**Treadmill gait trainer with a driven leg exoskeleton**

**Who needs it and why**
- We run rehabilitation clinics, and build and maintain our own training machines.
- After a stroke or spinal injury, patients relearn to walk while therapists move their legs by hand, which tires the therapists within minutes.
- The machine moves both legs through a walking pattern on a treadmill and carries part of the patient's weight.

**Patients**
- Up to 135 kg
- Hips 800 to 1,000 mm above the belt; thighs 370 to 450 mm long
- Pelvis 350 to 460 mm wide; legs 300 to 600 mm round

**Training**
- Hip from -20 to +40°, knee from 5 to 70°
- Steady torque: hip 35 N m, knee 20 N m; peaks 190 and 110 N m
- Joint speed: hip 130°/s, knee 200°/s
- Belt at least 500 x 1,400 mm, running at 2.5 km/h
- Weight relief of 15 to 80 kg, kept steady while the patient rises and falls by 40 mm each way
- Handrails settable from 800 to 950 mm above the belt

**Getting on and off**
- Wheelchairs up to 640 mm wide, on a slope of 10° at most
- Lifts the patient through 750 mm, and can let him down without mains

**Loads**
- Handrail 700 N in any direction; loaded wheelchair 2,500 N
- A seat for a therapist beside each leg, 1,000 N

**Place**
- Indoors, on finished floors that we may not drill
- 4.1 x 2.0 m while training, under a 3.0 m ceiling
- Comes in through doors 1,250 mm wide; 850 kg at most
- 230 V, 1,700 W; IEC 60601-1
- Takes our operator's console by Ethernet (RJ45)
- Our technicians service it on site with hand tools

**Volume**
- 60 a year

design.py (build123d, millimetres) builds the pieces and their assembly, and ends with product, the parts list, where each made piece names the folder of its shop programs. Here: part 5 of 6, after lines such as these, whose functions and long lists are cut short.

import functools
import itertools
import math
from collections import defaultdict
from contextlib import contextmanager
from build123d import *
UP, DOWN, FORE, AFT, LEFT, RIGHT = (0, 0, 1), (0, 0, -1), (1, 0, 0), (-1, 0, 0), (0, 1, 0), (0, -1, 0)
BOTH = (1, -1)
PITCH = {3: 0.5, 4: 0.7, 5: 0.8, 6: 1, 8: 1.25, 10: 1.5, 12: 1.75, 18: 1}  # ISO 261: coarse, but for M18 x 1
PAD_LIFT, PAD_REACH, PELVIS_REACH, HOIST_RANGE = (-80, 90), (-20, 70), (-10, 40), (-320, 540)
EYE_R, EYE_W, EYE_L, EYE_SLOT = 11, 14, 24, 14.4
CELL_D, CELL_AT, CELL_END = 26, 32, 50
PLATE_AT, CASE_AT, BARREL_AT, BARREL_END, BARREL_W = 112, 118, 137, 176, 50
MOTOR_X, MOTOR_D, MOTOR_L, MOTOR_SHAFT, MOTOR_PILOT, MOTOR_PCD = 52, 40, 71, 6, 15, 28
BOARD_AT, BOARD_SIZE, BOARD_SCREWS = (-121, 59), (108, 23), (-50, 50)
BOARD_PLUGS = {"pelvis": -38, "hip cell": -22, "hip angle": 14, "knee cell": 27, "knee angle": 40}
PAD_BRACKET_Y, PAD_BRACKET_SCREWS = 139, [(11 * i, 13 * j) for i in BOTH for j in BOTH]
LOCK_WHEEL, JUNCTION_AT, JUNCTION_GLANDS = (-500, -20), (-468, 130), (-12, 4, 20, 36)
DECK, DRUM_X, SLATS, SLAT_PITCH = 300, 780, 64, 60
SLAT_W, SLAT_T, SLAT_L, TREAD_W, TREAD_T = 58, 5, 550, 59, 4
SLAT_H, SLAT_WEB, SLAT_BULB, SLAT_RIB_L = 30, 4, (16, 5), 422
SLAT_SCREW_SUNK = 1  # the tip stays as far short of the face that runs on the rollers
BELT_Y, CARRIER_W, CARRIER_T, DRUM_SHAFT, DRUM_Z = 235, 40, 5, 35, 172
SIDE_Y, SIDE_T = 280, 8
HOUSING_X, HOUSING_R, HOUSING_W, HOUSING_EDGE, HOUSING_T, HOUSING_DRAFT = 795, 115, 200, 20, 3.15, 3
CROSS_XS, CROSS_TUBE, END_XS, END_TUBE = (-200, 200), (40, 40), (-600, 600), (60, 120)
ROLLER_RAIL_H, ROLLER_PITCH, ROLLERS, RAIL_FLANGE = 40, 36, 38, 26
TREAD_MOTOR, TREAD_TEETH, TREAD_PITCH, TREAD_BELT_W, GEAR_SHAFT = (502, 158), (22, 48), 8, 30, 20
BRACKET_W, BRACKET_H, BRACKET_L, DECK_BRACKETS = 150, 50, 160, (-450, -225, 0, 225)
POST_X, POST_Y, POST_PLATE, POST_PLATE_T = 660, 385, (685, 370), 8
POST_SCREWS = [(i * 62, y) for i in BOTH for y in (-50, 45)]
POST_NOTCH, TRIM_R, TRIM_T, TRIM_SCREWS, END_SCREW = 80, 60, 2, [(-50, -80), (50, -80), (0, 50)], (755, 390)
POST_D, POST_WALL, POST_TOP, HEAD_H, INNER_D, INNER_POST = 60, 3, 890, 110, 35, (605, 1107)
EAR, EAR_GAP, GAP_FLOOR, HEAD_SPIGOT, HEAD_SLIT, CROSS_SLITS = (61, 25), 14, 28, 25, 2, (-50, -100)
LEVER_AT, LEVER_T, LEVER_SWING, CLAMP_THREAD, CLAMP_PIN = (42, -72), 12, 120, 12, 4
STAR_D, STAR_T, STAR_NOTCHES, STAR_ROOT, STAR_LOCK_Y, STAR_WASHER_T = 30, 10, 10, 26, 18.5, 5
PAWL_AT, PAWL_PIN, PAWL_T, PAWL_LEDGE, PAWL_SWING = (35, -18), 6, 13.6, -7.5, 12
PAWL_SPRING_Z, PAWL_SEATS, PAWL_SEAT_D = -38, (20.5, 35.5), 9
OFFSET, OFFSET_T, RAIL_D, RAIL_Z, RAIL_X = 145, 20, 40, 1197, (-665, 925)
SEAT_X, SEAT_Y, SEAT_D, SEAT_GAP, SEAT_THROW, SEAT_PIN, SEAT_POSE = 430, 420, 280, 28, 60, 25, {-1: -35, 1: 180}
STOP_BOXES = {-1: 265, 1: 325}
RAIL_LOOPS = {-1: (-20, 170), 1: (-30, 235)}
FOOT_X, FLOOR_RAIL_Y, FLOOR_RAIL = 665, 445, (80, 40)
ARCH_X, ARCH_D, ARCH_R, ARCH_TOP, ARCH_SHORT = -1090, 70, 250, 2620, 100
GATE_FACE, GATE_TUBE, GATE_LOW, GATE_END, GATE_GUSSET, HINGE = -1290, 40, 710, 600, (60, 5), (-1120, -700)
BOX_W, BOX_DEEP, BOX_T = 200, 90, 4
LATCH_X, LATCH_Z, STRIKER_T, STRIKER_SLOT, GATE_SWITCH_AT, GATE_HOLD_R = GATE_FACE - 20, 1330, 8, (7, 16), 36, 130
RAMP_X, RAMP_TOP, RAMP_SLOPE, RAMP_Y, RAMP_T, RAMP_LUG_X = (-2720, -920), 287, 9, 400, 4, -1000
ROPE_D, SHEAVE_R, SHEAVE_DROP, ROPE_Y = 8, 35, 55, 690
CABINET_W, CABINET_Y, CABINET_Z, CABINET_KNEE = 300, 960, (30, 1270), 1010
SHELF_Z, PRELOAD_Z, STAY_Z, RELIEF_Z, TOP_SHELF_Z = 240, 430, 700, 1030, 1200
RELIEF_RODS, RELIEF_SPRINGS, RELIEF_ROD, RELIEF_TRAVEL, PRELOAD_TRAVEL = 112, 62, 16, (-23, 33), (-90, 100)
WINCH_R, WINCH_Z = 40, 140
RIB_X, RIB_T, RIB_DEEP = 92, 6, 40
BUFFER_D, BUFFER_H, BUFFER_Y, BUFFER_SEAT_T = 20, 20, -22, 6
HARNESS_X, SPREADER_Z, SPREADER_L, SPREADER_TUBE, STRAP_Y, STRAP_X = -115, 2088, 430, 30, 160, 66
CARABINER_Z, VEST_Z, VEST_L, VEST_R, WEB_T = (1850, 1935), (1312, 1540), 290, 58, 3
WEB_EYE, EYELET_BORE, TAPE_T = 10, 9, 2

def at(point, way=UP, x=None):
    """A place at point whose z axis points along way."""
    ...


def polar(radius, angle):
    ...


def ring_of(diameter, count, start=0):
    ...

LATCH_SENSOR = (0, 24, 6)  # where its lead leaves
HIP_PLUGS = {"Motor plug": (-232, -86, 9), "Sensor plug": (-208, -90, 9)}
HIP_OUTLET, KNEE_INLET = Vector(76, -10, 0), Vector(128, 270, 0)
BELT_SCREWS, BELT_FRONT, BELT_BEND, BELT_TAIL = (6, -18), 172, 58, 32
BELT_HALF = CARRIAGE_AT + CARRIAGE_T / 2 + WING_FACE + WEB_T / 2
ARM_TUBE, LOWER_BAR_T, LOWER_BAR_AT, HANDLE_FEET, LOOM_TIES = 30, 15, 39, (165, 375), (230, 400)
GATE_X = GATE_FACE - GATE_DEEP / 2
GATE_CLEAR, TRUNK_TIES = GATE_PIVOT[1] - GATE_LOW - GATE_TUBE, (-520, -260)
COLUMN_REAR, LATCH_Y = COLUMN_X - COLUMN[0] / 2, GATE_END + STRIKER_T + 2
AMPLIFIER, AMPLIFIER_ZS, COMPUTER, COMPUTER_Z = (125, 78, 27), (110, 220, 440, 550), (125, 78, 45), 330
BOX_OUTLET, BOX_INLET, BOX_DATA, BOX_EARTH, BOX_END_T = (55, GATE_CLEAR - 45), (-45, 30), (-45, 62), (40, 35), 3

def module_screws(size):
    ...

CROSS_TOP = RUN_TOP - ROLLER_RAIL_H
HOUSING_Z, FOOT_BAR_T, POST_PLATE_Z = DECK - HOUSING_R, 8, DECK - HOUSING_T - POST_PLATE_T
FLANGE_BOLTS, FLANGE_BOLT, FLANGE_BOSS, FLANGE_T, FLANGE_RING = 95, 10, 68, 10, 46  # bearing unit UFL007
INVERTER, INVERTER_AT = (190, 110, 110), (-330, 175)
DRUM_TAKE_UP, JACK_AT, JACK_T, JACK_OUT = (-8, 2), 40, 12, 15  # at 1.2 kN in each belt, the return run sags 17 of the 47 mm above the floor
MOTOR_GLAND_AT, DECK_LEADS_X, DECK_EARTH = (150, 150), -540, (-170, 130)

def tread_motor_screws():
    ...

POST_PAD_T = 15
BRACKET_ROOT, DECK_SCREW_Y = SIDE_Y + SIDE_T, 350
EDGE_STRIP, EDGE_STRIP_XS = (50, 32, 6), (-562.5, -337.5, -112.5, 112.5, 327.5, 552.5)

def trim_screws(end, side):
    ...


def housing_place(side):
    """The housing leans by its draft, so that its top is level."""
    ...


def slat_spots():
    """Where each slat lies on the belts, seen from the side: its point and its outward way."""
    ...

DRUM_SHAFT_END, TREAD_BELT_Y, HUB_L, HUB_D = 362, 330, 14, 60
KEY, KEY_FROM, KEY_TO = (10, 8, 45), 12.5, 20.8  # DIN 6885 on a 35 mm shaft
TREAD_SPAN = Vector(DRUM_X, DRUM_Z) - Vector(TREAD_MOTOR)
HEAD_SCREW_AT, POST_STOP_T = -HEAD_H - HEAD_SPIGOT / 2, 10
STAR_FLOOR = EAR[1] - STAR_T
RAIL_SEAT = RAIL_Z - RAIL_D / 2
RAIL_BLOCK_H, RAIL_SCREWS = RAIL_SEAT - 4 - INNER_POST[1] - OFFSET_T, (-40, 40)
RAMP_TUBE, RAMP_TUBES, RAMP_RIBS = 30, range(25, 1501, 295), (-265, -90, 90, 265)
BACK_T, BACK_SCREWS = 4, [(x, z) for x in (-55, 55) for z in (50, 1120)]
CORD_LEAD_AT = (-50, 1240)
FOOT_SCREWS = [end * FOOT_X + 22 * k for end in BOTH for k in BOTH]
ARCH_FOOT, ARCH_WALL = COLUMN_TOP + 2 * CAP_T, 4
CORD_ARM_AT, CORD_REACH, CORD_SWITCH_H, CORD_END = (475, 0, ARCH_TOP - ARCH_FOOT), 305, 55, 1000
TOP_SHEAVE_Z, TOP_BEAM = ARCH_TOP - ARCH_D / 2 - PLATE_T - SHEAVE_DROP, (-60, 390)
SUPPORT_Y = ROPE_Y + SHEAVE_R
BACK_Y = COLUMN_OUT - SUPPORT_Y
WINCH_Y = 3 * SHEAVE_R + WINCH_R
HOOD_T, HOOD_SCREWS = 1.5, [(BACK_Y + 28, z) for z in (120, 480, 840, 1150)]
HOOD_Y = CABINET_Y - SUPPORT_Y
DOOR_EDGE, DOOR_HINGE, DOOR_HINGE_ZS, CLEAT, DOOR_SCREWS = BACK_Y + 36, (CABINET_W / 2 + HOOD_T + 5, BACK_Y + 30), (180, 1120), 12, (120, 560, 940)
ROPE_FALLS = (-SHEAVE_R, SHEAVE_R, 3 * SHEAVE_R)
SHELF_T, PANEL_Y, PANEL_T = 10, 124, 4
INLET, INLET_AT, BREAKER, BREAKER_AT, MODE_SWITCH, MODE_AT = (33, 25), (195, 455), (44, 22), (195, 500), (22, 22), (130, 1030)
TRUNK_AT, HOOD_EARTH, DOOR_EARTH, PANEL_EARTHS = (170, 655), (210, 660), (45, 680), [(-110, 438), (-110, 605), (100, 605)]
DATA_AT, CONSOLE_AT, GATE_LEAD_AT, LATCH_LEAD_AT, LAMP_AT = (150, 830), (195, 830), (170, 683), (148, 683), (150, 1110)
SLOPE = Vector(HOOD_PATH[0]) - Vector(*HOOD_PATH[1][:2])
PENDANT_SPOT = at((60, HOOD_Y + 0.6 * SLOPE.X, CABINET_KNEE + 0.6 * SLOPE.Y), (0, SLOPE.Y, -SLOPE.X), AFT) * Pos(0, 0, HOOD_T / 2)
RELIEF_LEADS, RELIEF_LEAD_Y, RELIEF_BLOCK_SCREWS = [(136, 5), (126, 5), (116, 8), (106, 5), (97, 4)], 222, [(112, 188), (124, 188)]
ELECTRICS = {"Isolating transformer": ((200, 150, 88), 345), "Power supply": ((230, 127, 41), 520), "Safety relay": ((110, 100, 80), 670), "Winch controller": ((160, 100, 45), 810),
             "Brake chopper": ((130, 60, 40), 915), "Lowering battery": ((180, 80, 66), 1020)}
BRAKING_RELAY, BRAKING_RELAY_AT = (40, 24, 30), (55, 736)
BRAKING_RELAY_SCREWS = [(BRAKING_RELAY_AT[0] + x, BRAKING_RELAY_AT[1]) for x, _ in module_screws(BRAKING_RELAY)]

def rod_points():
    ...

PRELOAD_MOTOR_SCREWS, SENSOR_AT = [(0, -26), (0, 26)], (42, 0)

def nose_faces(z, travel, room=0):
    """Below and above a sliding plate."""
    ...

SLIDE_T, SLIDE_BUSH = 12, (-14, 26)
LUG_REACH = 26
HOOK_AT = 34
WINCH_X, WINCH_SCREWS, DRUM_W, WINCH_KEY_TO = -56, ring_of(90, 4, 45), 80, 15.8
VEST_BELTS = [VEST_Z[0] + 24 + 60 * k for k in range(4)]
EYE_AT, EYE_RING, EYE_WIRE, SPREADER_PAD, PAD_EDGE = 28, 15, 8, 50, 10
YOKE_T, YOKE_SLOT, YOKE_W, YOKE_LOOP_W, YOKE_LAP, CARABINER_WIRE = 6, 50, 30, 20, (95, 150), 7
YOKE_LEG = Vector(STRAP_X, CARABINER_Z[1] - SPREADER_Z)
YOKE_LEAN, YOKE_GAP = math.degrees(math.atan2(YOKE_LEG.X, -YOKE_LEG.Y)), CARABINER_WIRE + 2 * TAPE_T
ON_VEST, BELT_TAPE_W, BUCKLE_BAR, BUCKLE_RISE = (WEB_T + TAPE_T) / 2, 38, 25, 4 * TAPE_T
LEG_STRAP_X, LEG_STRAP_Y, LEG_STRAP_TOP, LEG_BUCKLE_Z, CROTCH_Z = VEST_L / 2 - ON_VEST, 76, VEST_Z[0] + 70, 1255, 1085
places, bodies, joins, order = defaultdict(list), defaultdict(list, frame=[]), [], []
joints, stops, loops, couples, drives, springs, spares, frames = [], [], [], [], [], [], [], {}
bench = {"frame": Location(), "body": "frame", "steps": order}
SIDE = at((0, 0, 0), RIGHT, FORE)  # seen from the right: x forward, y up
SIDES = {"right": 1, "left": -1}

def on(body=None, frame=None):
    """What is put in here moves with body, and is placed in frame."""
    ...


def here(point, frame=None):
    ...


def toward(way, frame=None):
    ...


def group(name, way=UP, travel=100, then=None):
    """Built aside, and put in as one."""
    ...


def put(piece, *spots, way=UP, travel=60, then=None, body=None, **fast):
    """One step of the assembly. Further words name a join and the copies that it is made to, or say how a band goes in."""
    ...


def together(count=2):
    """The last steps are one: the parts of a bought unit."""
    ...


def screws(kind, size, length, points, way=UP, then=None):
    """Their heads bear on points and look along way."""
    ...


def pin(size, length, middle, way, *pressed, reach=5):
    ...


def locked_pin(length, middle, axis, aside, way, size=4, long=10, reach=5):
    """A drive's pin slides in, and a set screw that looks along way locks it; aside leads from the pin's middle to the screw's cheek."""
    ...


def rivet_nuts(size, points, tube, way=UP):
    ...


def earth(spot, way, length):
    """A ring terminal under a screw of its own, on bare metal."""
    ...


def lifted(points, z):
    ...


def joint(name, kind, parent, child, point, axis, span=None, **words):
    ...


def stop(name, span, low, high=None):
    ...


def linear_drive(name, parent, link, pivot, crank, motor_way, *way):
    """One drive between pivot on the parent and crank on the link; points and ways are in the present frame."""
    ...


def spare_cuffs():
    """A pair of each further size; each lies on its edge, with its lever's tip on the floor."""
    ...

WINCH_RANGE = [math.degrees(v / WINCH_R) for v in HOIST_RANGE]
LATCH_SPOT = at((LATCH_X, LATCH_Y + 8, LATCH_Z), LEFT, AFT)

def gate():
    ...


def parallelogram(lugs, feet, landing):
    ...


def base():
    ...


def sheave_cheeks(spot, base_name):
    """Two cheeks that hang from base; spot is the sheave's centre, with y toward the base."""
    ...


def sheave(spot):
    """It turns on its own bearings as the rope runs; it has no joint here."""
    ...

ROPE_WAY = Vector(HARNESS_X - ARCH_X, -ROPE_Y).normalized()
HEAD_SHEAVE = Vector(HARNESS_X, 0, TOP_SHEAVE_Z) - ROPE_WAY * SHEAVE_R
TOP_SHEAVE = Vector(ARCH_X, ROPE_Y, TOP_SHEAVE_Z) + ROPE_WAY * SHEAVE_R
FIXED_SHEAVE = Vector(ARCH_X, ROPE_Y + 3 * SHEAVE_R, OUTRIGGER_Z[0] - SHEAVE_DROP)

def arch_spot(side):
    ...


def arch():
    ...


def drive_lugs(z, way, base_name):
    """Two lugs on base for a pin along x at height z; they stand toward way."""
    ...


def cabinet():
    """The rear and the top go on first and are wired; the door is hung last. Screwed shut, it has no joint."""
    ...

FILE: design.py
def weight_support():
    frames["support"] = support = Pos(ARCH_X, SUPPORT_Y, 0)
    winch_frame = at((WINCH_X, WINCH_Y, WINCH_Z), FORE, LEFT)
    low_pin, top_pin = STAY_Z + SHELF_T + LUG_REACH, RELIEF_Z - LUG_REACH
    with on(frame=support):
        with group("support frame", LEFT, 60):
            back = put("Cabinet back")
            lower_shelf = put("Lower shelf", Pos(0, 0, SHELF_Z), way=LEFT, weld=back)
            upper_shelf = put("Upper shelf", Pos(0, 0, TOP_SHELF_Z), way=LEFT, weld=back)
            ribs = put("Back rib", *[at((side * RIB_X, 0, 0), FORE, LEFT) for side in BOTH], way=LEFT, travel=320, weld=[back, lower_shelf, upper_shelf])
            seats = [put("Buffer seat", at((side * RIB_X, BUFFER_Y, z), way, FORE), way=LEFT, weld=rib)
                     for side, rib in zip(BOTH, ribs) for z, way in zip(nose_faces(RELIEF_Z, RELIEF_TRAVEL, BUFFER_H), (DOWN, UP))]
            stay = put("Spindle stay", Pos(0, 0, STAY_Z), way=LEFT, travel=100, weld=[back, *ribs])
            drive_lugs(low_pin, UP, stay)
            put("Winch plate", winch_frame, way=DOWN, weld=lower_shelf)
            put("Electrics panel", at((0, PANEL_Y + PANEL_T, 0), RIGHT, FORE), weld=lower_shelf)
            put("Door pivot", *[Pos(*DOOR_HINGE, z) for z in DOOR_HINGE_ZS], way=FORE, weld=back)
            put("Thrust bush", Pos(0, 0, STAY_Z), way=DOWN, travel=15, press=stay)
            with on("preload"), group("preload plate", FORE, 300):
                preload = put("Preload plate", Pos(0, 0, PRELOAD_Z))
                put("Slide bush", *[Pos(x, y, PRELOAD_Z) for x, y in rod_points()], press=preload)
                nut = put("Preload nut", Pos(0, 0, PRELOAD_Z), press=preload)
            spindle = put("Preload spindle", way=DOWN, travel=720, body="preload spindle")
            motor = put("Preload motor", Pos(0, 0, SHELF_Z), way=DOWN, travel=40)
            hub = put("Preload motor shaft", Pos(0, 0, SHELF_Z), body="preload spindle")
            together()
            screws("Cap", 6, 20, lifted(PRELOAD_MOTOR_SCREWS, SHELF_Z + SHELF_T))
            with on("relief"), group("relief plate", LEFT, 45, (300, 0, 0)):
                relief = put("Relief plate", Pos(0, 0, RELIEF_Z))
                drive_lugs(top_pin, DOWN, relief)
                spot = at((0, 0, RELIEF_Z + SLIDE_T + SHEAVE_DROP), FORE, RIGHT)
                sheave_cheeks(spot, relief)
                sheave(spot)
                put("Slide bush", *[Pos(x, y, RELIEF_Z) for x, y in rod_points()], press=relief)
                buffers = [put("Relief buffer", at((side * RIB_X, BUFFER_Y, z), way), way=way, travel=10) for side in BOTH for z, way in ((RELIEF_Z, DOWN), (RELIEF_Z + SLIDE_T, UP))]
            stop("preload", PRELOAD_TRAVEL, (ribs[0], preload))
            stop("relief", RELIEF_TRAVEL, (seats[0], buffers[0]), (seats[1], buffers[1]))
            by = linear_drive("relief", "frame", "relief", (0, 0, low_pin), (0, 0, top_pin), LEFT, LEFT, 40, (300, 0, 0))
            locked_pin(26, (0, 0, low_pin), AFT, (EYE_SLOT / 2 + 3, 0, 0), LEFT, reach=200)
            with on("relief"):
                locked_pin(26, (0, 0, top_pin), AFT, (EYE_SLOT / 2 + 3, 0, 0), LEFT, reach=200)
            for side in BOTH:
                x, low = side * RELIEF_SPRINGS, PRELOAD_Z + SLIDE_T
                with on("preload"), group(f"relief spring {side}", LEFT, 50, (side * 200, 0, 0)):
                    coil = put("Relief spring", Pos(x, 0, low + HOOK_AT), body="frame")
                    put("Spring anchor", Pos(x, 0, low), way=DOWN, travel=25)
                    put("Spring anchor", at((x, 0, RELIEF_Z), DOWN, FORE), travel=25, body="relief")
                with on("preload"):
                    screws("Cap", 10, 30, [(x, 0, PRELOAD_Z)], DOWN, (side * 150, 90, 0))
                with on("relief"):
                    screws("Cap", 10, 30, [(x, 0, RELIEF_Z + SLIDE_T)], UP, (side * 150, 90, 0))
                springs.append({"copy": coil, "from": ["preload", here((x, 0, low + HOOK_AT))], "to": ["relief", here((x, 0, RELIEF_Z - HOOK_AT))]})
            put("Relief rod", *[Pos(*p) for p in rod_points()], travel=1000, press=lower_shelf)
            put("Relief sensor", Pos(*SENSOR_AT, TOP_SHELF_Z + SHELF_T), travel=30)
            put("Strain relief", Pos(0, 0, SHELF_Z + SHELF_T), travel=20)
            screws("Cap", 4, 20, lifted(RELIEF_BLOCK_SCREWS, SHELF_Z + SHELF_T + 12))
            with on(frame=support * winch_frame):
                winch = put("Winch", way=DOWN, travel=110)
                shaft = put("Winch shaft", body="winch")
                together()
                screws("Cap", 8, 20, lifted(WINCH_SCREWS, 8))
                with on("winch"):
                    drum = put("Winch drum", Pos(0, 0, 18), travel=90)
                    put("Set screw M8x20", at((-32.5, 0, 18 + DRUM_W / 2), AFT), way=AFT, travel=42, then=(0, 0, 200))
                joint("winch", "hinge", "frame", "winch", (0, 0, 0), DOWN, WINCH_RANGE)
            for name, (size, z) in ELECTRICS.items():
                put(name, at((0, PANEL_Y + PANEL_T, z), LEFT, FORE), way=LEFT, travel=30)
                screws("Button", 4, 6, [(x, PANEL_Y + PANEL_T + 2, z) for x, _ in module_screws(size)], LEFT)
            put("Braking relay", at((BRAKING_RELAY_AT[0], PANEL_Y + PANEL_T, BRAKING_RELAY_AT[1]), LEFT, FORE), way=LEFT, travel=30)
            screws("Button", 4, 6, [(x, PANEL_Y + PANEL_T + 2, z) for x, z in BRAKING_RELAY_SCREWS], LEFT)
            for x, z in PANEL_EARTHS:
                earth(at((x, PANEL_Y + PANEL_T, z), LEFT, FORE), LEFT, 6)
        screws("Button", 8, 20, [(x, BACK_Y + BACK_T, z) for x, z in BACK_SCREWS], LEFT)
        put("Plate grommet", at((CORD_LEAD_AT[0], BACK_Y + BACK_T, CORD_LEAD_AT[1]), LEFT), way=LEFT, travel=15, snap="Left column-1")
        cabinet()
        joint("relief", "slide", "frame", "relief", (0, 0, RELIEF_Z), UP, RELIEF_TRAVEL)
        joint("preload", "slide", "frame", "preload", (0, 0, PRELOAD_Z), UP, PRELOAD_TRAVEL)
        joint("preload spindle", "hinge", "frame", "preload spindle", (0, 0, SHELF_Z), UP)
    joint("hoist", "cord", "frame", "harness", (HARNESS_X, 0, TOP_SHEAVE_Z), DOWN, HOIST_RANGE)
    couples.append({"follows": "preload spindle", "drive": "preload", "ratio": -360 / 4, "between": [spindle, nut], "unit": True})
    couples.append({"follows": "hoist", "drive": "winch", "ratio": math.radians(WINCH_R), "drum": drum})
    drives.append({"joint": "relief", "by": by, "rated": 760, "peak": 4200, "speed": 165})
    drives.append({"joint": "preload", "by": [motor, hub], "rated": 2500, "peak": 4000, "speed": 6, "brake": True})
    drives.append({"joint": "winch", "by": [winch, shaft], "rated": 72, "peak": 108, "speed": 72, "brake": True})


def post_screws(end, side):
    return [(end * POST_PLATE[0] + x, side * (POST_PLATE[1] + y)) for x, y in POST_SCREWS]


def keyed_wheel(piece, spot, width, way, travel):
    with on(frame=bench["frame"] * spot):
        put("Key", Pos(0, 0, width / 2 + HUB_L - KEY[2] / 2), way=AFT, travel=10)
        wheel = put(piece, way=way, travel=travel)
        screws("Set", 6, 8, [(-KEY_FROM - KEY[1] - 8, 0, (width + HUB_L) / 2)], AFT)
        screws("Set", 6, 10, [(0, DRUM_SHAFT / 2 + 10, (width + HUB_L) / 2)], LEFT)
    return wheel

def treadmill():
    brackets = {}
    with group("treadmill frame"):
        with on(frame=SIDE):
            plates = [put("Side plate", Pos(0, 0, SIDE_Y))]
            tubes = [put(piece, Pos(x, CROSS_TOP - h / 2), way=DOWN, weld=plates) for piece, xs, (_, h) in (("Cross tube", CROSS_XS, CROSS_TUBE), ("End tube", END_XS, END_TUBE)) for x in xs]
            plates.append(put("Side plate", Pos(0, 0, -SIDE_Y - SIDE_T), way=DOWN, weld=tubes))
        for plate, side in zip(plates, (-1, 1)):
            put("Foot plate", *[Pos(end * FOOT_X, 0, FLOOR_RAIL[1]) * Rot(0, 0, 90 - 90 * side) for end in BOTH], way=DOWN, weld=plate)
            put("Jack block", at((JACK_AT - DRUM_X, side * BRACKET_ROOT, DRUM_Z), FORE, (0, side, 0)), way=(0, side, 0), weld=plate)
            put("Edge strip", *[Pos(x, 0, DECK - HOUSING_T) * Rot(0, 0, 90 - 90 * side) for x in EDGE_STRIP_XS], way=(0, side, 0), weld=plate)
            pads = {end * POST_PLATE[0]: put("Post pad", at((0, side * (BRACKET_ROOT + POST_PAD_T * (end == side)), 0), (0, -end, 0), (end, 0, 0)), way=(0, side, 0), weld=plate) for end in BOTH}
            for piece, x in [*[("Post bracket", x) for x in pads], *[("Deck bracket", x) for x in DECK_BRACKETS], ("Seat bracket", SEAT_X)]:
                brackets[x, side] = put(piece, Pos(x, 0, POST_PLATE_Z if x in pads else DECK - HOUSING_T) * Rot(0, 0, 90 - 90 * side), way=(0, side, 0), weld=pads.get(x, plate))
        for side in BOTH:
            rivet_nuts(8, [(0, side * DECK_SCREW_Y, DECK - HOUSING_T)], brackets[0, side])
            for end in BOTH:
                rivet_nuts(8, lifted(post_screws(end, side), POST_PLATE_Z), brackets[end * POST_PLATE[0], side])
        for tube, x in zip(tubes, CROSS_XS + END_XS):
            rivet_nuts(6, [(x, side * (BELT_Y - RAIL_FLANGE), CROSS_TOP) for side in BOTH], tube)
    with on(frame=SIDE):
        face = SIDE_Y + SIDE_T
        motor = put("Treadmill motor", Pos(*TREAD_MOTOR, SIDE_Y), way=DOWN, travel=80)
        shaft = put("Treadmill motor shaft", Pos(*TREAD_MOTOR, SIDE_Y), body="treadmill motor")
        together()
        put("Washer M8", *[Pos(x, y, face) for x, y in tread_motor_screws()], travel=5)
        screws("Cap", 8, 20, lifted(tread_motor_screws(), face + 1.6))
        put("Plate grommet", at((*MOTOR_GLAND_AT, -face), DOWN), way=DOWN, travel=15, snap=plates[1])
        earth(at((*DECK_EARTH, -face), DOWN, AFT), DOWN, 8)
        put("Inverter", at((*INVERTER_AT, -face), DOWN, FORE), way=DOWN)
        screws("Button", 4, 8, [(INVERTER_AT[0] + x, INVERTER_AT[1], -face - 2) for x, _ in module_screws(INVERTER)], DOWN)
        wheels = {}
        for name, end in (("front drum", 1), ("rear drum", -1)):
            with on(name, SIDE * Pos(end * DRUM_X, DRUM_Z)):
                with group(name, (end, 0, 0), 260):
                    axle = put("Drum shaft")
                    for side in BOTH:
                        wheels[name, side] = keyed_wheel("Belt wheel", at((0, 0, side * BELT_Y), (0, 0, -side), FORE), CARRIER_W, DOWN, 160)
                for side in BOTH:
                    spot = at((0, 0, side * face), (0, 0, side), FORE)
                    put("Flange bearing", spot, way=(0, 0, side), travel=70, body="frame")
                    put("Flange bearing ring", spot, press=axle)
                    together()
                    with on("frame"):
                        if end < 0:
                            put("Take-up bar", at((0, 0, side * SIDE_Y), (0, 0, -side), FORE), way=AFT, travel=200)
                            put("Nut M8", at((JACK_AT + JACK_T, 0, side * (face + JACK_OUT)), FORE, LEFT), way=(0, 0, side), travel=30)
                            put("Hex bolt M8x35", at((FLANGE_BOSS / 2 + 35, 0, side * (face + JACK_OUT)), FORE, LEFT), way=FORE, travel=30)
                        screws("Cap", FLANGE_BOLT, 20 if end > 0 else 30, [(0, k * FLANGE_BOLTS / 2, side * (face + FLANGE_T)) for k in BOTH], (0, 0, side))
                joint("treadmill" if end > 0 else name, "hinge", "frame", name, (0, 0, 0), UP)
        with on("front drum"):
            big = keyed_wheel("Drum pulley", Pos(DRUM_X, DRUM_Z, TREAD_BELT_Y), TREAD_BELT_W + 2, UP, 55)
        with on("treadmill motor"):
            small = put("Gear pulley", Pos(*TREAD_MOTOR, TREAD_BELT_Y), travel=40)
            screws("Set", 6, 16, [(TREAD_MOTOR[0] + GEAR_SHAFT / 2 + 16, TREAD_MOTOR[1], TREAD_BELT_Y)], FORE)
        belt = put("Treadmill belt", at((*TREAD_MOTOR, TREAD_BELT_Y), UP, TREAD_SPAN), travel=50)
        joint("treadmill motor", "hinge", "frame", "treadmill motor", (*TREAD_MOTOR, SIDE_Y), UP)
        couples.append({"follows": "treadmill motor", "drive": "treadmill", "between": [small, big], "belt": belt})
        drives.append({"joint": "treadmill", "by": [motor, shaft], "rated": 70, "peak": 140, "speed": 550, "brake": True})  # 610 N and 4 km/h; the controller keeps to 3.2
    for side in BOTH:
        put("Roller rail", Pos(0, side * BELT_Y, CROSS_TOP))
        screws("Button", 6, 16, [(x, side * (BELT_Y - RAIL_FLANGE), CROSS_TOP + 3) for x in CROSS_XS + END_XS])
    with on(frame=SIDE * Pos(0, DRUM_Z)):
        belts = put("Slat belt", *[Pos(0, 0, side * BELT_Y) for side in BOTH], in_place="threaded")
        couples.append({"follows": "rear drum", "drive": "treadmill", "between": [wheels["rear drum", 1], wheels["front drum", 1]], "belt": belts[0]})


def slats():
    with on(frame=SIDE * Pos(0, DRUM_Z)):
        for point, out in slat_spots():
            with on(frame=bench["frame"] * at(point, UP, out.cross(Vector(UP)))):
                slat = put("Slat", way=LEFT, travel=SLAT_H + 5)
                screws("Countersunk", 4, 8, [(0, SLAT_T - SLAT_SCREW_SUNK, side * BELT_Y) for side in BOTH], LEFT)
                put("Slat tread", at((0, SLAT_T, 0), LEFT, FORE), way=LEFT, travel=8, glue=slat)


def post(end, side):
    x, y, top = end * POST_X, side * POST_Y, POST_PLATE_Z + POST_PLATE_T
    with group(f"post {len(places['Post tube']) + 1}", UP, 30):
        plate = put("Post plate", Pos(end * POST_PLATE[0], side * POST_PLATE[1], POST_PLATE_Z) * Rot(0, 0, 90 - 90 * side))
        foot = put("Post foot", Pos(x, y, top), weld=plate)
        put("Post tube", Pos(x, y, 0), weld=foot)
    screws("Countersunk", 8, 25, lifted(post_screws(end, side), top))


def post_clamp(name):
    """Returns the lever, and the spindle with its washer."""
    x, z = LEVER_AT
    nut = put("Star nut", at((x, STAR_FLOOR, z), LEFT, DOWN), way=LEFT, travel=15)
    washer = put("Star washer", at((x, -STAR_FLOOR, z), RIGHT, DOWN), way=RIGHT, travel=15)
    with on(name):
        lever = put("Post lever", at((x, 0, z), RIGHT, FORE), way=FORE, travel=40)
        spindle = put("Clamp spindle", at((x, 0, z), RIGHT, FORE), way=RIGHT, travel=55)
        pin(CLAMP_PIN, 24, (x, 0, z), FORE, lever, reach=12)
    screws("Set", 5, 12, [(x, side * STAR_LOCK_Y, z - STAR_ROOT / 2 - 12) for side in BOTH], DOWN)
    joint(name, "screw", "frame", name, (x, 0, z), RIGHT, (0, LEVER_SWING), pitch=PITCH[CLAMP_THREAD], holds_by=[spindle, nut])
    return lever, (spindle, washer)


def post_pawl(name, head):
    pivot, (rear, front) = (PAWL_AT[0], 0, PAWL_AT[1]), [(x, 0, PAWL_SPRING_Z) for x in PAWL_SEATS]
    coil = put("Pawl spring", at(rear, FORE), way=FORE, travel=45)
    pawl = put("Post pawl", at((0, 0, 0), RIGHT, FORE), way=FORE, travel=50, body=name)
    pin(PAWL_PIN, 2 * EAR[1], pivot, LEFT, head)
    joint(name, "hinge", "frame", name, pivot, LEFT, (0, PAWL_SWING))
    stop(name, (0, PAWL_SWING), (pawl, head))
    springs.append({"copy": coil, "from": ["frame", here(rear)], "to": [name, here(front)]})
    return pawl


def post_head(name, end, side, body):
    """Returns the head, its pawl, the inner post, its arm and its stop."""
    x, y = end * POST_X, side * POST_Y
    with on(frame=at((x, y, POST_TOP), UP, (0, side, 0))), group(name + " head", UP, 270):
        head = put("Post head")
        with on(body):
            with group(name + " inner post", UP, 300), on(frame=Pos(x, y, INNER_POST[1])):
                inner = put("Inner post")
                arm = put("Offset arm", weld=inner)
            washer = put("Post stop", Pos(0, 0, INNER_POST[0] - POST_TOP), way=DOWN, travel=10)
            screws("Cap", 8, 25, [(0, 0, INNER_POST[0] - POST_TOP - POST_STOP_T)], DOWN)
        lever, shut = post_clamp(name + " lever")
        pawl = post_pawl(name + " pawl", head)
        stop(name + " lever", (0, LEVER_SWING), shut, (lever, pawl))
    for way in BOTH:
        screws("Button", 6, 10, [(x + way * POST_D / 2, y, POST_TOP + HEAD_SCREW_AT)], (way, 0, 0))
    return head, pawl, inner, arm, washer


def handrail(side):
    """It is set for width by turning both inner posts in their collars, with the two screws under it eased; only its height is a joint."""
    y = side * POST_Y
    along = at((0, y, RAIL_Z), FORE, LEFT)
    with group(f"handrail {side}", UP, 30):
        rail = put("Handrail", along)
        for x in RAIL_LOOPS[side]:
            put("Rail loop", along * Pos(0, 0, x), in_place="wound", tie=rail)
        spot = Pos(STOP_BOXES[side], y, RAIL_Z)
        put("Stop base", spot, way=FORE, travel=700, clamp=rail)
        put("Stop box", spot)
        put("Stop button", spot)
        together(3)
        for x, way in zip(RAIL_X, (AFT, FORE)):
            put("Rail plug", at((x, y, RAIL_Z), way), way=way, travel=20, press=rail)
        for end in BOTH:
            x = end * POST_X + OFFSET
            rivet_nuts(6, [(x + dx, y, RAIL_SEAT) for dx in RAIL_SCREWS], rail, DOWN)
            with group(f"rail foot {len(places['Rail block']) + 1}", DOWN, 20):
                stem = put("Rail block", Pos(x, y, INNER_POST[1] + OFFSET_T))
                put("Rail plate", Pos(x, y, RAIL_SEAT - 4), weld=stem)
            screws("Button", 6, 16, [(x + dx, y, RAIL_SEAT - 4) for dx in RAIL_SCREWS], DOWN)
    screws("Cap", 8, 35, [(end * POST_X + OFFSET, y, INNER_POST[1]) for end in BOTH], DOWN)


RAIL_TRAVEL = (POST_TOP - INNER_POST[1], POST_TOP - HEAD_H - HEAD_SPIGOT - INNER_POST[0])


def deck_sides():
    for name, side in (("left", 1), ("right", -1)):
        for end in BOTH:
            post(end, side)
        put(name.title() + " housing", housing_place(side), way=(0, side, 0), travel=220)
        for length, points in ((20, [(0, side * DECK_SCREW_Y)]), (12, [(end * END_SCREW[0], side * END_SCREW[1]) for end in BOTH])):
            put("Washer M8", *[Pos(*point) for point in lifted(points, DECK)], travel=5)
            screws("Button", 8, length, lifted(points, DECK + 1.6))
        for end in BOTH:
            put("Post trim", Pos(end * POST_X, side * POST_Y, DECK) * Rot(0, 0, 90 - 90 * side), travel=500)
            screws("Button", 4, 12, lifted(trim_screws(end, side), DECK + TRIM_T))
        posts = {name + " front": 1, name + " rear": -1}
        (head, pawl, inner, arm, washer), _ = (post_head(place, end, side, name + " rail") for place, end in posts.items())
        put("Seat stub", Pos(SEAT_X, side * SEAT_Y, DECK))
        put("Seat", Pos(SEAT_X, side * SEAT_Y, DECK + SEAT_GAP) * Rot(0, 0, SEAT_POSE[side]), travel=100, body=name + " seat")
        joint(name + " seat", "hinge", "frame", name + " seat", (SEAT_X, side * SEAT_Y, DECK), UP, lifts_off=True, holds_by="hand")
        with on(name + " rail"):
            handrail(side)
        freed = {f"{place} {part}": swing for place in posts for part, swing in (("lever", 90), ("pawl", PAWL_SWING))}
        joint(name + " rail height", "slide", "frame", name + " rail", (POST_X, side * POST_Y, POST_TOP), UP, RAIL_TRAVEL, after=freed, holds_by=[head, inner])
        stop(name + " rail height", RAIL_TRAVEL, (arm, head), (washer, head))


def ramp():
    slope = Pos(RAMP_X[1], 0, RAMP_TOP) * Rot(0, -RAMP_SLOPE, 0)
    with group("ramp", UP, 340):
        deck = put("Ramp deck", slope)
        tubes = put("Ramp tube", *[slope * at((-x, 0, -RAMP_T - RAMP_TUBE / 2), LEFT, FORE) for x in RAMP_TUBES], way=DOWN, weld=deck)
        put("Ramp rib", *[slope * at((0, y, 0), RIGHT, FORE) for y in RAMP_RIBS], way=toward(DOWN, slope), weld=[deck, tubes[0]])
        for z, way in ((RAMP_Y, RIGHT), (-RAMP_Y - RAMP_T, LEFT)):
            cheek = put("Ramp cheek", SIDE * Pos(0, 0, z), way=way, weld=[deck, *tubes])
            put("Ramp lug", at((RAMP_LUG_X, 0, FLOOR_RAIL[1]), UP, (way[1], 0, 0)), way=way, weld=cheek)
        put("Ramp tread", slope, glue=deck)
        put("Ramp nosing", slope, glue=deck)
    screws("Cap", 8, 20, [(RAMP_LUG_X, side * FLOOR_RAIL_Y, FLOOR_RAIL[1] + 6) for side in BOTH])


def yoke_leg(side, end, plate):
    """One leg of a yoke, with its carabiner and shoulder strap; returns both straps."""
    y, down = side * STRAP_Y, Vector(end * YOKE_LEG.X, 0, YOKE_LEG.Y).normalized()
    along = lambda reach, way: at(Vector(0, y, SPREADER_Z) + down * reach, Vector(LEFT).cross(down * way), LEFT)
    upper = put("Yoke strap", along(YOKE_SLOT, -1), in_place="threaded", tie=plate)
    loop = put("Yoke loop", along(YOKE_LEG.length + CARABINER_WIRE / 2, 1), way=down, travel=60, sew=upper)
    hook = put("Carabiner", at((end * STRAP_X, y, CARABINER_Z[0]), (0, -end, 0), (end, 0, 0)), in_place="opened", tie=loop)
    strap = put("Shoulder strap", at((end * STRAP_X, y, CARABINER_Z[0] + CARABINER_WIRE / 2), (side, 0, 0), (0, side, 0)), in_place="threaded", tie=hook)
    put("Strap adjuster", at((end * STRAP_X, y, VEST_Z[1] + 16), RIGHT, FORE), way=DOWN, travel=130, clamp=strap)
    return upper, strap


def buckle(point, way):
    """Returns the socket, which lies toward way, and the tongue."""
    halves = [put(piece, at(point, FORE, Vector(way) * side), way=FORE, travel=20) for piece, side in (("Buckle", 1), ("Buckle tongue", -1))]
    together()
    return halves


def harness():
    with on("harness", Pos(HARNESS_X, 0, 0)), group("harness", FORE, 1300):
        across = at((0, 0, SPREADER_Z), RIGHT, FORE)
        spreader = put("Spreader", across)
        plates = [put("Yoke plate", across * Pos(0, 0, -side * STRAP_Y), way=(0, side, 0), weld=spreader) for side in BOTH]
        for turn, way in ((0, UP), (180, DOWN)):
            put("Spreader pad", across * Rot(0, 0, turn), way=way, glue=spreader)
        put("Eye bolt", Pos(0, 0, SPREADER_Z + SPREADER_TUBE / 2), travel=25)
        straps = []
        for side, plate in zip(BOTH, plates):
            put("Spreader end pad", at((0, 0, SPREADER_Z), (0, side, 0), FORE), way=(0, side, 0), glue=spreader)
            legs, shoulders = zip(*[yoke_leg(side, end, plate) for end in BOTH])
            put("Yoke stay", at((0, side * (STRAP_Y + YOKE_GAP / 2 + TAPE_T), CARABINER_Z[1] + 35), (0, side, 0), FORE), way=(0, side, 0), travel=10, sew=legs)
            straps += shoulders
        vest = put("Vest", way=DOWN, travel=120, sew=straps)
        for side in BOTH:
            spot = at((0, side * LEG_STRAP_Y, 0), RIGHT, FORE)
            for piece, half in zip(("Leg tab", "Leg strap"), buckle((LEG_STRAP_X, side * LEG_STRAP_Y, LEG_BUCKLE_Z), UP)):
                put(piece, spot, in_place="threaded", sew=vest, clamp=half)
        for z in VEST_BELTS:
            for side, half in zip(BOTH, buckle((VEST_L / 2 + ON_VEST, 0, z), LEFT)):
                put("Vest belt", at((0, 0, z), (0, 0, side), FORE), in_place="threaded", sew=vest, clamp=half)


def pelvis_belts():
    for piece, (side, out) in zip(("Pelvis belt", "Pelvis flap"), SIDES.items()):
        with on(side + " pelvis wing", frames["pelvis"]):
            put(piece, at((0, PAD_BRACKET_Y, 0), (0, -out, 0), FORE), in_place="threaded")
            screws("Button", 6, 8, [(x, PAD_BRACKET_Y, out * (BELT_HALF + WEB_T / 2)) for x in BELT_SCREWS], (0, 0, out))


def put_together():
    base()
    with group("treadmill", UP, 320):
        treadmill()
        slats()
    screws("Cap", 8, 25, [(x, side * FLOOR_RAIL_Y, FLOOR_RAIL[1] + FOOT_BAR_T) for x in FOOT_SCREWS for side in BOTH])
    deck_sides()
    ramp()
    arch()
    weight_support()
    parallelogram(*gate())
    harness()
    pelvis_belts()
    spare_cuffs()


def copies(piece, shape):
    return [shape.moved(place) for place in places[piece]]


# ---------------------------------------------------------------- cables

GREY_LEAD, BLACK_LEAD, EARTH_LEAD = "#a9afab plastic", "black rubber", "#7fb02c plastic"


def via(body, *points, frame=None, out=1):
    """Points of a cable on body, each (x, y, z) or (x, y, z, heading); out = -1 mirrors z."""
    frame = frames.get(body, Location()) if frame is None else frame
    return [(body, Vector(here((x, y, out * z), frame)), Vector(toward((*heading[0][:2], out * heading[0][2]), frame)) if heading else None) for x, y, z, *heading in points]


def cable(d, finish, *runs):
    """Where no heading is given, it passes a point smoothly."""
    points, through = [point for run in runs for point in run], []
    for k, (body, point, heading) in enumerate(points):
        if heading is None:
            heading = (point - points[k - 1][1]).normalized() + (points[k + 1][1] - point).normalized()
        through.append([body, [round(v, 1) for v in point], [round(v, 3) for v in heading.normalized()]])
    return {"d": d, "finish": finish, "through": through}


def beside(points, shift):
    """The same run, shifted."""
    return [(*(Vector(p[:3]) + Vector(shift)), *p[3:]) for p in points]


def rope():
    """Polyester, 8 mm, 14 kN; of its turns on the drum, three of them dead, only the last half is drawn."""
    drum, (rise, fall, lead) = WINCH_Y, ROPE_FALLS
    fixed, moving = FIXED_SHEAVE.Z, RELIEF_Z + SLIDE_T + SHEAVE_DROP
    support = frames["support"]
    return cable(ROPE_D, "white fabric",
                 via("frame", (18, drum + WINCH_R, WINCH_Z, DOWN), (12, drum, WINCH_Z - WINCH_R, RIGHT), (6, lead, WINCH_Z, UP), (0, lead, SHELF_Z, UP),
                     (0, lead, fixed, UP), (0, lead - SHEAVE_R, fixed + SHEAVE_R, RIGHT), (0, fall, fixed, DOWN), frame=support),
                 via("relief", (0, fall, moving, DOWN), (0, 0, moving - SHEAVE_R, RIGHT), (0, rise, moving, UP), frame=support),
                 via("frame", (ARCH_X, ROPE_Y, TOP_SHEAVE_Z, UP), *[(*(centre + Vector(0, 0, SHEAVE_R)), tuple(ROPE_WAY)) for centre in (TOP_SHEAVE, HEAD_SHEAVE)], (HARNESS_X, 0, TOP_SHEAVE_Z, DOWN)),
                 via("harness", (HARNESS_X, 0, SPREADER_Z + SPREADER_TUBE / 2 + EYE_AT + EYE_RING + EYE_WIRE / 2, DOWN)))


def motor_tag(name, pole, *before):
    """The last points of a lead to one tag of a linear drive's motor."""
    return via(name + " drive", *before, (MOTOR_X, 12 * pole, PLATE_AT - MOTOR_L - 5, UP))


def leg_cables(side, out):
    hip, knee = functools.partial(via, side + " carriage", out=out), functools.partial(via, side + " lower thigh", out=out)
    (motor_x, motor_y, z), (sensor_x, sensor_y, _) = HIP_PLUGS.values()
    socket = lambda name: (BOARD_AT[0] + BOARD_PLUGS[name], BOARD_AT[1], 10.6)
    cell, (x, y, _), inward = (CELL_AT + CELL_END) / 2, HIP_OUTLET, tuple(-polar(1, 55))
    leads = []
    for k, (plug_x, plug_y, _) in enumerate(HIP_PLUGS.values()):
        gland = JUNCTION_AT[0] + JUNCTION_GLANDS[k + 1 + out]
        drop = [(gland, JUNCTION_AT[1] - 62, -49, RIGHT), (gland + 6, 0, -78), (gland + 10, -150, -78 if out < 0 else -60)]
        leads.append(cable(7, GREY_LEAD, via("pelvis", *drop), hip((plug_x - 85 + 10 * k, -245 + 20 * k, -40 + 16 * k), (plug_x, plug_y - 56, z, LEFT))))
    leads.append(cable(4, GREY_LEAD, hip((sensor_x, sensor_y, z, LEFT), (-213, -76, 18), (-218, -46, 31), (-190, 20, 35), (socket("pelvis")[0] - 4, 50, 32), (*socket("pelvis"), DOWN))))
    for pole, finish in zip(BOTH, ("red rubber", BLACK_LEAD)):
        start = hip((motor_x - 3, motor_y, z + 2.5 * pole, LEFT), (-250, -72, 4 + 8 * pole))
        leads.append(cable(2, finish, start, motor_tag(side + " hip", -pole * out, (MOTOR_X + 14, -12 * pole * out, 24))))
    leads.append(cable(4, GREY_LEAD, hip((*socket("hip cell"), UP), (socket("hip cell")[0] - 8, 44, 30), (-180, 18, 29), (-228, 8, 28)), via(side + " hip drive", (0, -out * CELL_D / 2, cell, (0, out, 0)))))
    leads.append(cable(4, GREY_LEAD, hip((*socket("hip angle"), UP), (socket("hip angle")[0] + 6, 40, 31), (-50, 6, 34), (-12, 0, 34, FORE))))

    def arch_to_knee(a, b):
        """The bundle through the hip cover and over to the knee cover; a and b place one lead in it."""
        inlet = KNEE_INLET + polar(a, 145)
        return (hip((-44, 30 + a, 35 + b), (0, 31 + a, 35 + b), (40 + a, 18 + a, 26 + b), (x - 8, y + a, b, FORE), (x + 14, y + a, b, FORE), (165, 6 + a, b), (222 + a, -32 + a, b))
                + knee((*tuple(inlet + polar(62, 55))[:2], b), (inlet.X, inlet.Y, b, inward)))

    for pole in BOTH:
        b = 2.2 * pole
        rise = hip((motor_x + 2, motor_y, z + b, LEFT), (motor_x + 1 + b, -68, 23), (motor_x + 4 + b, -36, 29 + b / 2), (-190, 2, 38 - b / 3 if b < 0 else 40), (-110, 24, 36 + b))
        leads.append(cable(3.5, GREY_LEAD, rise, arch_to_knee(2.2, b), motor_tag(side + " knee", pole * out, (MOTOR_X - 12, 8 * pole * out, 14))))
    for name, b, end in (("knee cell", 2.2, knee((112, 244, 16), (98, 226, 27)) + via(side + " knee drive", (0, out * CELL_D / 2, cell, (0, -out, 0)))),
                         ("knee angle", -2.2, knee((114, 244, 3), (106, 216, 22), (84, 170, 34), (62, 80, 34), (40, 14, 34), (12, 0, 34, AFT)))):
        leads.append(cable(4, GREY_LEAD, hip((*socket(name), UP), (socket(name)[0] + 8, 44, 32)), arch_to_knee(-2.2, b), end))
    return leads


def gate_cables():
    box, arm = Pos(GATE_FACE, 0, GATE_LOW + GATE_TUBE / 2), frames["upper arm"]
    face, side, leads = -BOX_T - AMPLIFIER[2], AMPLIFIER[0] / 2, []
    stack = sorted((*AMPLIFIER_ZS, COMPUTER_Z))
    for low, high in zip(stack, stack[1:]):
        leads.append(cable(8, BLACK_LEAD, via("gate", (-16, -35, low + AMPLIFIER[1] / 2, UP), (-16, -35, high - AMPLIFIER[1] / 2, UP), frame=box)))
    leads.append(cable(3, EARTH_LEAD, via("gate", (-16, -24, AMPLIFIER_ZS[0] - AMPLIFIER[1] / 2, DOWN), (-BOX_T - 2.2, BOX_EARTH[0] - 16, BOX_EARTH[1], LEFT), frame=box)))
    for k, (z, (a, b)) in enumerate(zip(stack, ring_of(9, 5))):
        lane = (-66 - 6 * (k % 2), BOX_OUTLET[0] - 12 + 6 * k)
        start = [(face + (AMPLIFIER[2] - COMPUTER[2]) * (z == COMPUTER_Z), lane[1], z + 10, AFT), (*lane, z + 45, UP)]
        outlet = [(-30, BOX_OUTLET[0] + a, BOX_OUTLET[1] + b, FORE), (30, BOX_OUTLET[0] + a, BOX_OUTLET[1] + b, FORE), (85, 62 + a, 575 + b), (150, 56 + a, 615 + b)]
        along = beside([(x, 0, -ARM_TUBE / 2 - 8, FORE) for x in LOOM_TIES], (0, b, -a))
        gland = beside([(JUNCTION_AT[0] - 170, 120, -66), (JUNCTION_AT[0] - 96, JUNCTION_AT[1], -49, FORE)], (0, b, -a))
        leads.append(cable(5, GREY_LEAD, via("gate", *start, *[(*lane, BOX_OUTLET[1] - 38, UP)] * (k < 4), *outlet, frame=box), via("upper arm", *along), via("pelvis", *gland)))
    return leads


def cord_cables(cabinet, battery_top):
    """The lowering cord, and the lead of its switch down the arch and the left column."""
    arch_at = functools.partial(via, "frame", frame=arch_spot(1))
    (x, _, rise), (hole_x, hole_z) = CORD_ARM_AT, CORD_LEAD_AT
    bend = [(ARCH_R + polar(ARCH_R, a).X, 0, rise - ARCH_R + polar(ARCH_R, a).Y) for a in (112.5, 135, 157.5)]
    arm = [(x, CORD_REACH, rise - GATE_TUBE / 2 + 8, UP), (x, CORD_REACH - 20, rise + 8, RIGHT), (x, ARCH_D, rise, RIGHT), (x, 22, rise, RIGHT)]
    return [cable(3, "white fabric", arch_at((x, CORD_REACH, rise - GATE_TUBE / 2 - CORD_SWITCH_H, DOWN), (x, CORD_REACH, CORD_END - ARCH_FOOT, DOWN))),
            cable(4, GREY_LEAD, arch_at(*arm, (x - 24, 0, rise, AFT), (ARCH_R, 0, rise, AFT), *bend, (0, 0, rise - ARCH_R, DOWN), (0, 0, -40, DOWN)),
                  cabinet((hole_x, BACK_Y - 15, hole_z, LEFT), (hole_x, 30, hole_z - 5, LEFT), (hole_x, 140, 1150), (hole_x, 160, battery_top, DOWN)))]


COIL_R, COIL_PITCH, COIL_TURNS = 13, 24, 22

def base_cables():
    cabinet = functools.partial(via, "frame", frame=frames["support"])
    _, (supply, _), (relay, relay_z), (control, control_z), _, _ = ELECTRICS.values()
    edges = {name: (z - size[1] / 2, z + size[1] / 2) for name, (size, z) in zip(("mains", "supply", "relay", "control", "chopper", "battery"), ELECTRICS.values())}
    inlet, breaker, panel = 24 - CABINET_W / 2 - HOOD_T, 36 - CABINET_W / 2 - HOOD_T, PANEL_Y + PANEL_T
    floor_x, (x, y, z) = COLUMN_REAR - 90, (GATE_FACE + BOX_INLET[0], -BOX_W / 2, GATE_LOW + GATE_TUBE / 2 + BOX_INLET[1])
    floor_run = [*[(floor_x, v, 8 if abs(v) < 450 else 17, RIGHT) for v in (680, 480, 400, -400, -480, -620)], (-1250, -700, 110), (-1190, -690, 480, UP)]
    gate_run = [(-1235, -650, 640), (-1245, -630, 750), *[(GATE_X, tie, GATE_LOW + GATE_TUBE / 2 + 6, LEFT) for tie in TRUNK_TIES]]
    leads = [
        cable(6, BLACK_LEAD, cabinet((inlet, 204, INLET_AT[1] + 3, FORE), (-92, 206, 478, UP), (breaker, 208, BREAKER_AT[1], AFT))),
        cable(6, BLACK_LEAD, cabinet((breaker, 184, BREAKER_AT[1], FORE), (-50, 190, edges["mains"][1], DOWN))),
        cable(3, EARTH_LEAD, cabinet((inlet, 188, INLET_AT[1] - 6, FORE), (-90, 176, 442), (-72, 150, 438, RIGHT), (PANEL_EARTHS[0][0] + 16, panel + 2.2, PANEL_EARTHS[0][1], AFT))),
        cable(3, EARTH_LEAD, cabinet((PANEL_EARTHS[1][0] + 16, panel + 2.2, PANEL_EARTHS[1][1], FORE), (-76, 155, 600, LEFT), (-105, 200, 598), (2.2 - CABINET_W / 2, HOOD_EARTH[0], HOOD_EARTH[1] - 16, UP))),
        cable(6, BLACK_LEAD, cabinet((40, 200, edges["mains"][1], UP), (40, panel + supply[2], 480, RIGHT))),
        cable(6, BLACK_LEAD, cabinet((70, 200, edges["mains"][1], UP), (40, 195, edges["relay"][0], UP))),
        cable(8, BLACK_LEAD, cabinet((0, 150, edges["supply"][1], UP), (0, 150, edges["relay"][0], UP))),
        cable(8, BLACK_LEAD, cabinet((0, 150, edges["relay"][1], UP), (0, 150, edges["control"][0], UP))),
        cable(12, GREY_LEAD, cabinet((-relay[0] / 2, *TRUNK_AT, AFT), (-160, *TRUNK_AT, AFT), (floor_x - ARCH_X, 150, 560), (floor_x - ARCH_X, 90, 120)),
              via("frame", *floor_run), via("gate", *gate_run, (x, y - 10, z, LEFT), (GATE_FACE - 16, -35, GATE_LOW + GATE_TUBE / 2 + AMPLIFIER_ZS[0] - AMPLIFIER[1] / 2, UP))),
        cable(8, BLACK_LEAD, cabinet((0, 150, edges["control"][1], UP), (0, 150, edges["chopper"][0], UP))),
        cable(6, BLACK_LEAD, cabinet((-74, 150, edges["control"][1], UP), (-74, 150, edges["battery"][0], UP))),
        cable(3, EARTH_LEAD, cabinet((PANEL_EARTHS[2][0] + 16, panel + 2.2, PANEL_EARTHS[2][1], FORE), (141, 126, 600, RIGHT), (138, 40, 585), (138, -15, 610, UP), (142, 20, 635), (CABINET_W / 2 - 2.2, DOOR_EARTH[0], DOOR_EARTH[1] - 16, UP))),
        cable(5, GREY_LEAD, cabinet((-control[0] / 2, 165, 845, AFT), (30 - CABINET_W / 2 - HOOD_T, *CONSOLE_AT, AFT))),
        cable(4, GREY_LEAD, cabinet((-relay[0] / 2, *GATE_LEAD_AT, AFT), (-165, *GATE_LEAD_AT, AFT), (-195, 130, 780), (-215, -10, 1220)), via("frame", (LATCH_X, LATCH_Y + 28, LATCH_Z - GATE_SWITCH_AT, RIGHT))),
        cable(4, GREY_LEAD, cabinet((-relay[0] / 2, *LATCH_LEAD_AT, AFT), (-165, *LATCH_LEAD_AT, AFT), (-185, 130, 800), (-190, -10, 1220), (-188, -70, LATCH_Z + 50)), via("frame", (*(LATCH_SPOT * Pos(LATCH_SENSOR)).position, DOWN))),
        cable(5, GREY_LEAD, cabinet((-control[0] / 2, *DATA_AT, AFT), (-170, *DATA_AT, AFT), (floor_x - ARCH_X - 11, 150, 560), (floor_x - ARCH_X - 11, 90, 120)),
              via("frame", *beside(floor_run, (-11, 0, -3))), via("gate", *beside(gate_run, (9, 0, -3)), *[(x, y + v, z + BOX_DATA[1] - BOX_INLET[1], LEFT) for v in (-10, 10)]),
              via("gate", (-25, -80, 110, UP), (-25, -82, COMPUTER_Z - 30, UP), (-25, -COMPUTER[0] / 2, COMPUTER_Z, LEFT), frame=Pos(GATE_FACE, 0, GATE_LOW + GATE_TUBE / 2))),
        *cord_cables(cabinet, edges["battery"][1]),
    ]
    coil = [(60 + COIL_R * math.cos(k * math.pi / 2), HOOD_Y + COIL_R + 5 + COIL_R * math.sin(k * math.pi / 2), 920 - k * COIL_PITCH / 4) for k in range(4 * COIL_TURNS + 1)]
    grip = RELIEF_LEADS[4][0]
    leads.append(cable(4, GREY_LEAD, cabinet((*(PENDANT_SPOT * Pos(0, -90, 11)).position, (0, -SLOPE.X, -SLOPE.Y)), (64, HOOD_Y + 14, 965, DOWN), *coil, (85, HOOD_Y + 24, 60, DOWN), (92, HOOD_Y + 4, 14, RIGHT),
                                            *[(grip, RELIEF_LEAD_Y, z, UP) for z in (50, 580)], (88, 212, 760), (60, panel + control[2], control_z, RIGHT))))
    for k, (z, end) in enumerate(((790, [(-96, 90, 215), (-96, 110, WINCH_Z + 57, DOWN)]), (830, [(-78, 62, 205), (-35, 20, 200, FORE)]))):
        leads.append(cable(6, BLACK_LEAD, cabinet((-control[0] / 2, 150, z - 5, AFT), (-118, 152, z - 30), (-141, 128, z - 85), (-112 + 12 * k, 92, 600), (-95 + 10 * k, 90, SHELF_Z + 20, DOWN), (-95 + 10 * k, 90, SHELF_Z - 4, DOWN), *end[1 - k:])))
    round_panel = lambda z: cabinet((control[0] / 2, 150, z, FORE), (120, 152, z - 10), (141, 128, z - 20), (112, 92, z - 40))
    (x, z), (w, h, _) = BRAKING_RELAY_AT, BRAKING_RELAY
    leads.append(cable(6, BLACK_LEAD, cabinet((x, 145, edges["control"][0], DOWN), (x, 145, z + h / 2, DOWN))))
    for pole, finish in zip(BOTH, ("red rubber", BLACK_LEAD)):
        start = cabinet(*beside([(x + w / 2, 150, z, FORE), (120, 152, z), (141, 128, z), (112, 92, z)], (0, 0, 3 * pole)))
        leads.append(cable(2, finish, start, motor_tag("relief", pole, (MOTOR_X + 14, 14 * pole - 6, 4))))
    leads.append(cable(4, GREY_LEAD, round_panel(835), cabinet((50, 44, 778), (28, 20, 774)), via("relief drive", (0, -CELL_D / 2, (CELL_AT + CELL_END) / 2, LEFT))))
    leads.append(cable(4, GREY_LEAD, cabinet((74, 150, edges["control"][1], UP), (98, 150, 965, UP), (98, 150, 1075, UP), (70, 100, 1180, UP), (62, 40, 1252, RIGHT), (*SENSOR_AT, TOP_SHELF_Z + SHELF_T + 20, DOWN))))
    leads.append(cable(4, GREY_LEAD, round_panel(852), cabinet((136, 30, 830), (138, -15, 880, UP), (138, 50, 935), (135, MODE_AT[0], MODE_AT[1] - MODE_SWITCH[1] / 2, UP))))
    leads.append(cable(4, GREY_LEAD, cabinet((138, MODE_AT[0], MODE_AT[1] + MODE_SWITCH[1] / 2, UP), (138, LAMP_AT[0], LAMP_AT[1] - MODE_SWITCH[1] / 2, UP))))
    along_floor = (1, -2, 0)
    down = lambda k: cabinet((relay[0] / 2, 195, relay_z + 25 - 15 * k, FORE), *[(RELIEF_LEADS[k][0], RELIEF_LEAD_Y, z, DOWN) for z in (580, 50)], (190 - 10 * k, 170, 5, along_floor))
    inverter_y = BRACKET_ROOT + 60
    behind_housing = [(DECK_LEADS_X, 400, 46, RIGHT), (DECK_LEADS_X, BRACKET_ROOT + 40, 34, RIGHT), (DECK_LEADS_X, BRACKET_ROOT + 6, 70, UP)]  # between its rim and the side plate
    to_inverter = [(-820, 620, 7, along_floor), (-600, 540, 20), (-560, 490, 48), *behind_housing, (INVERTER_AT[0] - INVERTER[0] / 2, inverter_y, 150, FORE)]
    to_motor = [(INVERTER_AT[0] + INVERTER[0] / 2, inverter_y, 150, FORE), (90, inverter_y, 150, FORE), (MOTOR_GLAND_AT[0], SIDE_Y, MOTOR_GLAND_AT[1], RIGHT), (300, 170, 150), (TREAD_MOTOR[0], 330 - SIDE_Y, TREAD_MOTOR[1], RIGHT)]
    data = cabinet((70, panel + control[2], control_z - 30, LEFT), (100, 205, 740), *[(RELIEF_LEADS[3][0], RELIEF_LEAD_Y, z, DOWN) for z in (580, 50)], (160, 170, 5, along_floor))
    for d, finish, start, shift in ((8, BLACK_LEAD, down(2), 2.6), (5, GREY_LEAD, data, -4.1)):
        leads.append(cable(d, finish, start, via("frame", *beside(to_inverter[:-1], (shift, 0, 0)), *beside(to_inverter[-1:], (0, 0, -shift)))))
        leads.append(cable(d, finish, via("frame", *beside(to_motor, (0, 0, shift)))))
    leads.append(cable(3, EARTH_LEAD, via("frame", (INVERTER_AT[0] + INVERTER[0] / 2, BRACKET_ROOT + 20, DECK_EARTH[1], FORE), (DECK_EARTH[0] - 16, BRACKET_ROOT + 2.2, DECK_EARTH[1], FORE))))
    for k, (name, side) in enumerate((("left", 1), ("right", -1))):
        y = side * POST_Y
        floor = [(-800, 560, 4), (-560, 505, 4, FORE)] if side > 0 else [(-840, 640, 4), *[(-850, v, 44 if 400 < abs(v) < 500 else 4, RIGHT) for v in (560, 485, 405, 330, -330, -405, -485)], (-740, -540, 4, FORE)]
        rise = [(520, side * 505, 4, FORE), (640, side * 505, 180), (690, side * 480, 340), (695, y + side * 42, 510), (622, y + side * 22, 625), (650, y - side * 38, 740), (702, y, 845), (682, y + side * 46, 925), (573, y + side * 40, 1010)]
        x = STOP_BOXES[side]
        leads.append(cable(5, BLACK_LEAD, down(k), via("frame", *floor, *rise), via(name + " rail", (x + 170, y + side * 28, 1140), (x + 100, y + side * 20, 1226), (x + 62, y + 18, RAIL_Z + 40, AFT))))
    return leads


# Supply rails
#   Earth: inlet -> its own screw on the panel; from there to the cabinet's rear and its door, by the trunk cable to a screw in the gate box, and by the inverter's lead to one on the treadmill's frame.
#   230 V, 8 A: mains inlet -> two-pole switch with a 10 A breaker -> isolating transformer -> power supply, and through the safety relay -> inverter (4 A) -> treadmill motor and its brake.
#   48 V, 21 A and 63 A peak: power supply, which limits its current -> safety relay with a fuse for each branch -> winch controller, and by the trunk cable -> the four current controllers in the gate box.
#     What the drives give back, about 100 W each, goes from 54 V into the brake chopper, which stays on the bus when the relay opens.
#   24 V, 3 A: power supply -> safety relay, pendant, brakes, ready lamp, the lowering battery's charger, and by the trunk cable -> control computer.
#   24 V, 2.3 Ah: lowering battery. While the cord is pulled, its relay takes the winch's motor and brake from their controller and lowers at 25 mm/s, without mains and after a stop.
#   5 V, 0.2 A: control computer -> sensor boards -> load cells and potentiometers.
# Drivers and inputs; a cable of several cores is drawn as one
#   Hip and knee motors (3.2 A, 17 A peak): one current controller each; cable along the upper arm, junction box, red plug, two leads to the tags.
#   Leg load cells and potentiometers: sensor board in the hip beam, black plug, junction box, cable along the upper arm, control computer. It stops the drives if a potentiometer's two tracks disagree.
#   Winch and preload motors with their brakes and encoders, relief motor, its load cell, relief sensor, mode switch, ready lamp and pendant: winch controller, each by its own lead.
#   The relief motor's leads pass through the braking relay, whose coil hangs on the 48 V bus: when that opens or fails, its break contacts short the motor.
#   The rope's force is worked out from the springs' stretch and the relief drive's load cell; a transducer under the moving sheave is left off
#   Treadmill motor, brake and encoder: inverter, by a power lead and an encoder lead. The control computer sets its speed to the stride, and reads it back. It slows belt and legs together to hold the mains draw to 1700 W.
#   Data cable: control computer -> beside the trunk cable -> winch controller -> beside the inverter's lead -> inverter, as one CAN bus; two more pairs take Ethernet to the console socket.
#   Both stop buttons, two break contacts each: safety relay. It opens the 48 V bus and lets the cabinet's brakes close; the inverter brakes the belt to rest in 0.5 s, then its 230 V opens and its brake closes.
#   Gate switch and the sensor of the latch's pin, each by its own lead and in series: safety relay, which frees the legs and the treadmill only while the gate is shut and the pin is in its slot.
def cables():
    return [rope(), *base_cables(), *gate_cables(), *(lead for side, out in SIDES.items() for lead in leg_cables(side, out))]


# ---------------------------------------------------------------- what each piece is

CREAM, GREY, BLACK, BRIGHT = "#e9e6d2 paint", "#8d9088 paint", "black paint", "aluminium"
STEEL, SHEET, STAINLESS, ALUMINIUM = "mild steel S235", "steel DC01", "stainless steel 304", "aluminium 6061-T6"
MADE = {
    (STEEL, CREAM): "Column foot, Right column, Left column, Column cap, Hinge lug, Latch plate, Gate stop, Arch flange, Arch tube, Outrigger plate, Outrigger web, Top gusset, Top plate, Top beam, Sheave table, Head plate, Side plate, Cross tube, Foot plate, Post bracket, "
    "Deck bracket, Seat bracket, Ramp rib, Post plate, Post tube, Handrail, Ramp deck, Ramp tube, Ramp lug, Ramp cheek, Gate bar, Gate upright, Gate box, Hinge arm, Gate lug, Spring bracket, Lower arm, Arm tie, Upper arm, Spring lug, Cabinet back, Lower shelf, Upper shelf, "
    "Post trim, Gate gusset, Lock quadrant, Cord arm, Buffer seat, Column pad, Catch tab, Rest bracket, Gate rest, Gate striker, Box end, End tube, Post pad, Jack block, Edge strip, Cabinet cleat, Back rib, Spindle stay, Drive lug, Winch plate, Electrics panel, Sheave cheek, Relief plate, Preload plate",
    (STEEL, GREY): "Floor rail, Cross beam, Beam flange",
    (STEEL, BLACK): "Pelvis wing",
    ("structural steel S355", BLACK): "Pelvis bracket",
    (STEEL, "zinc steel"): "Rail block, Rail plate, Take-up bar, Star nut, Star washer",
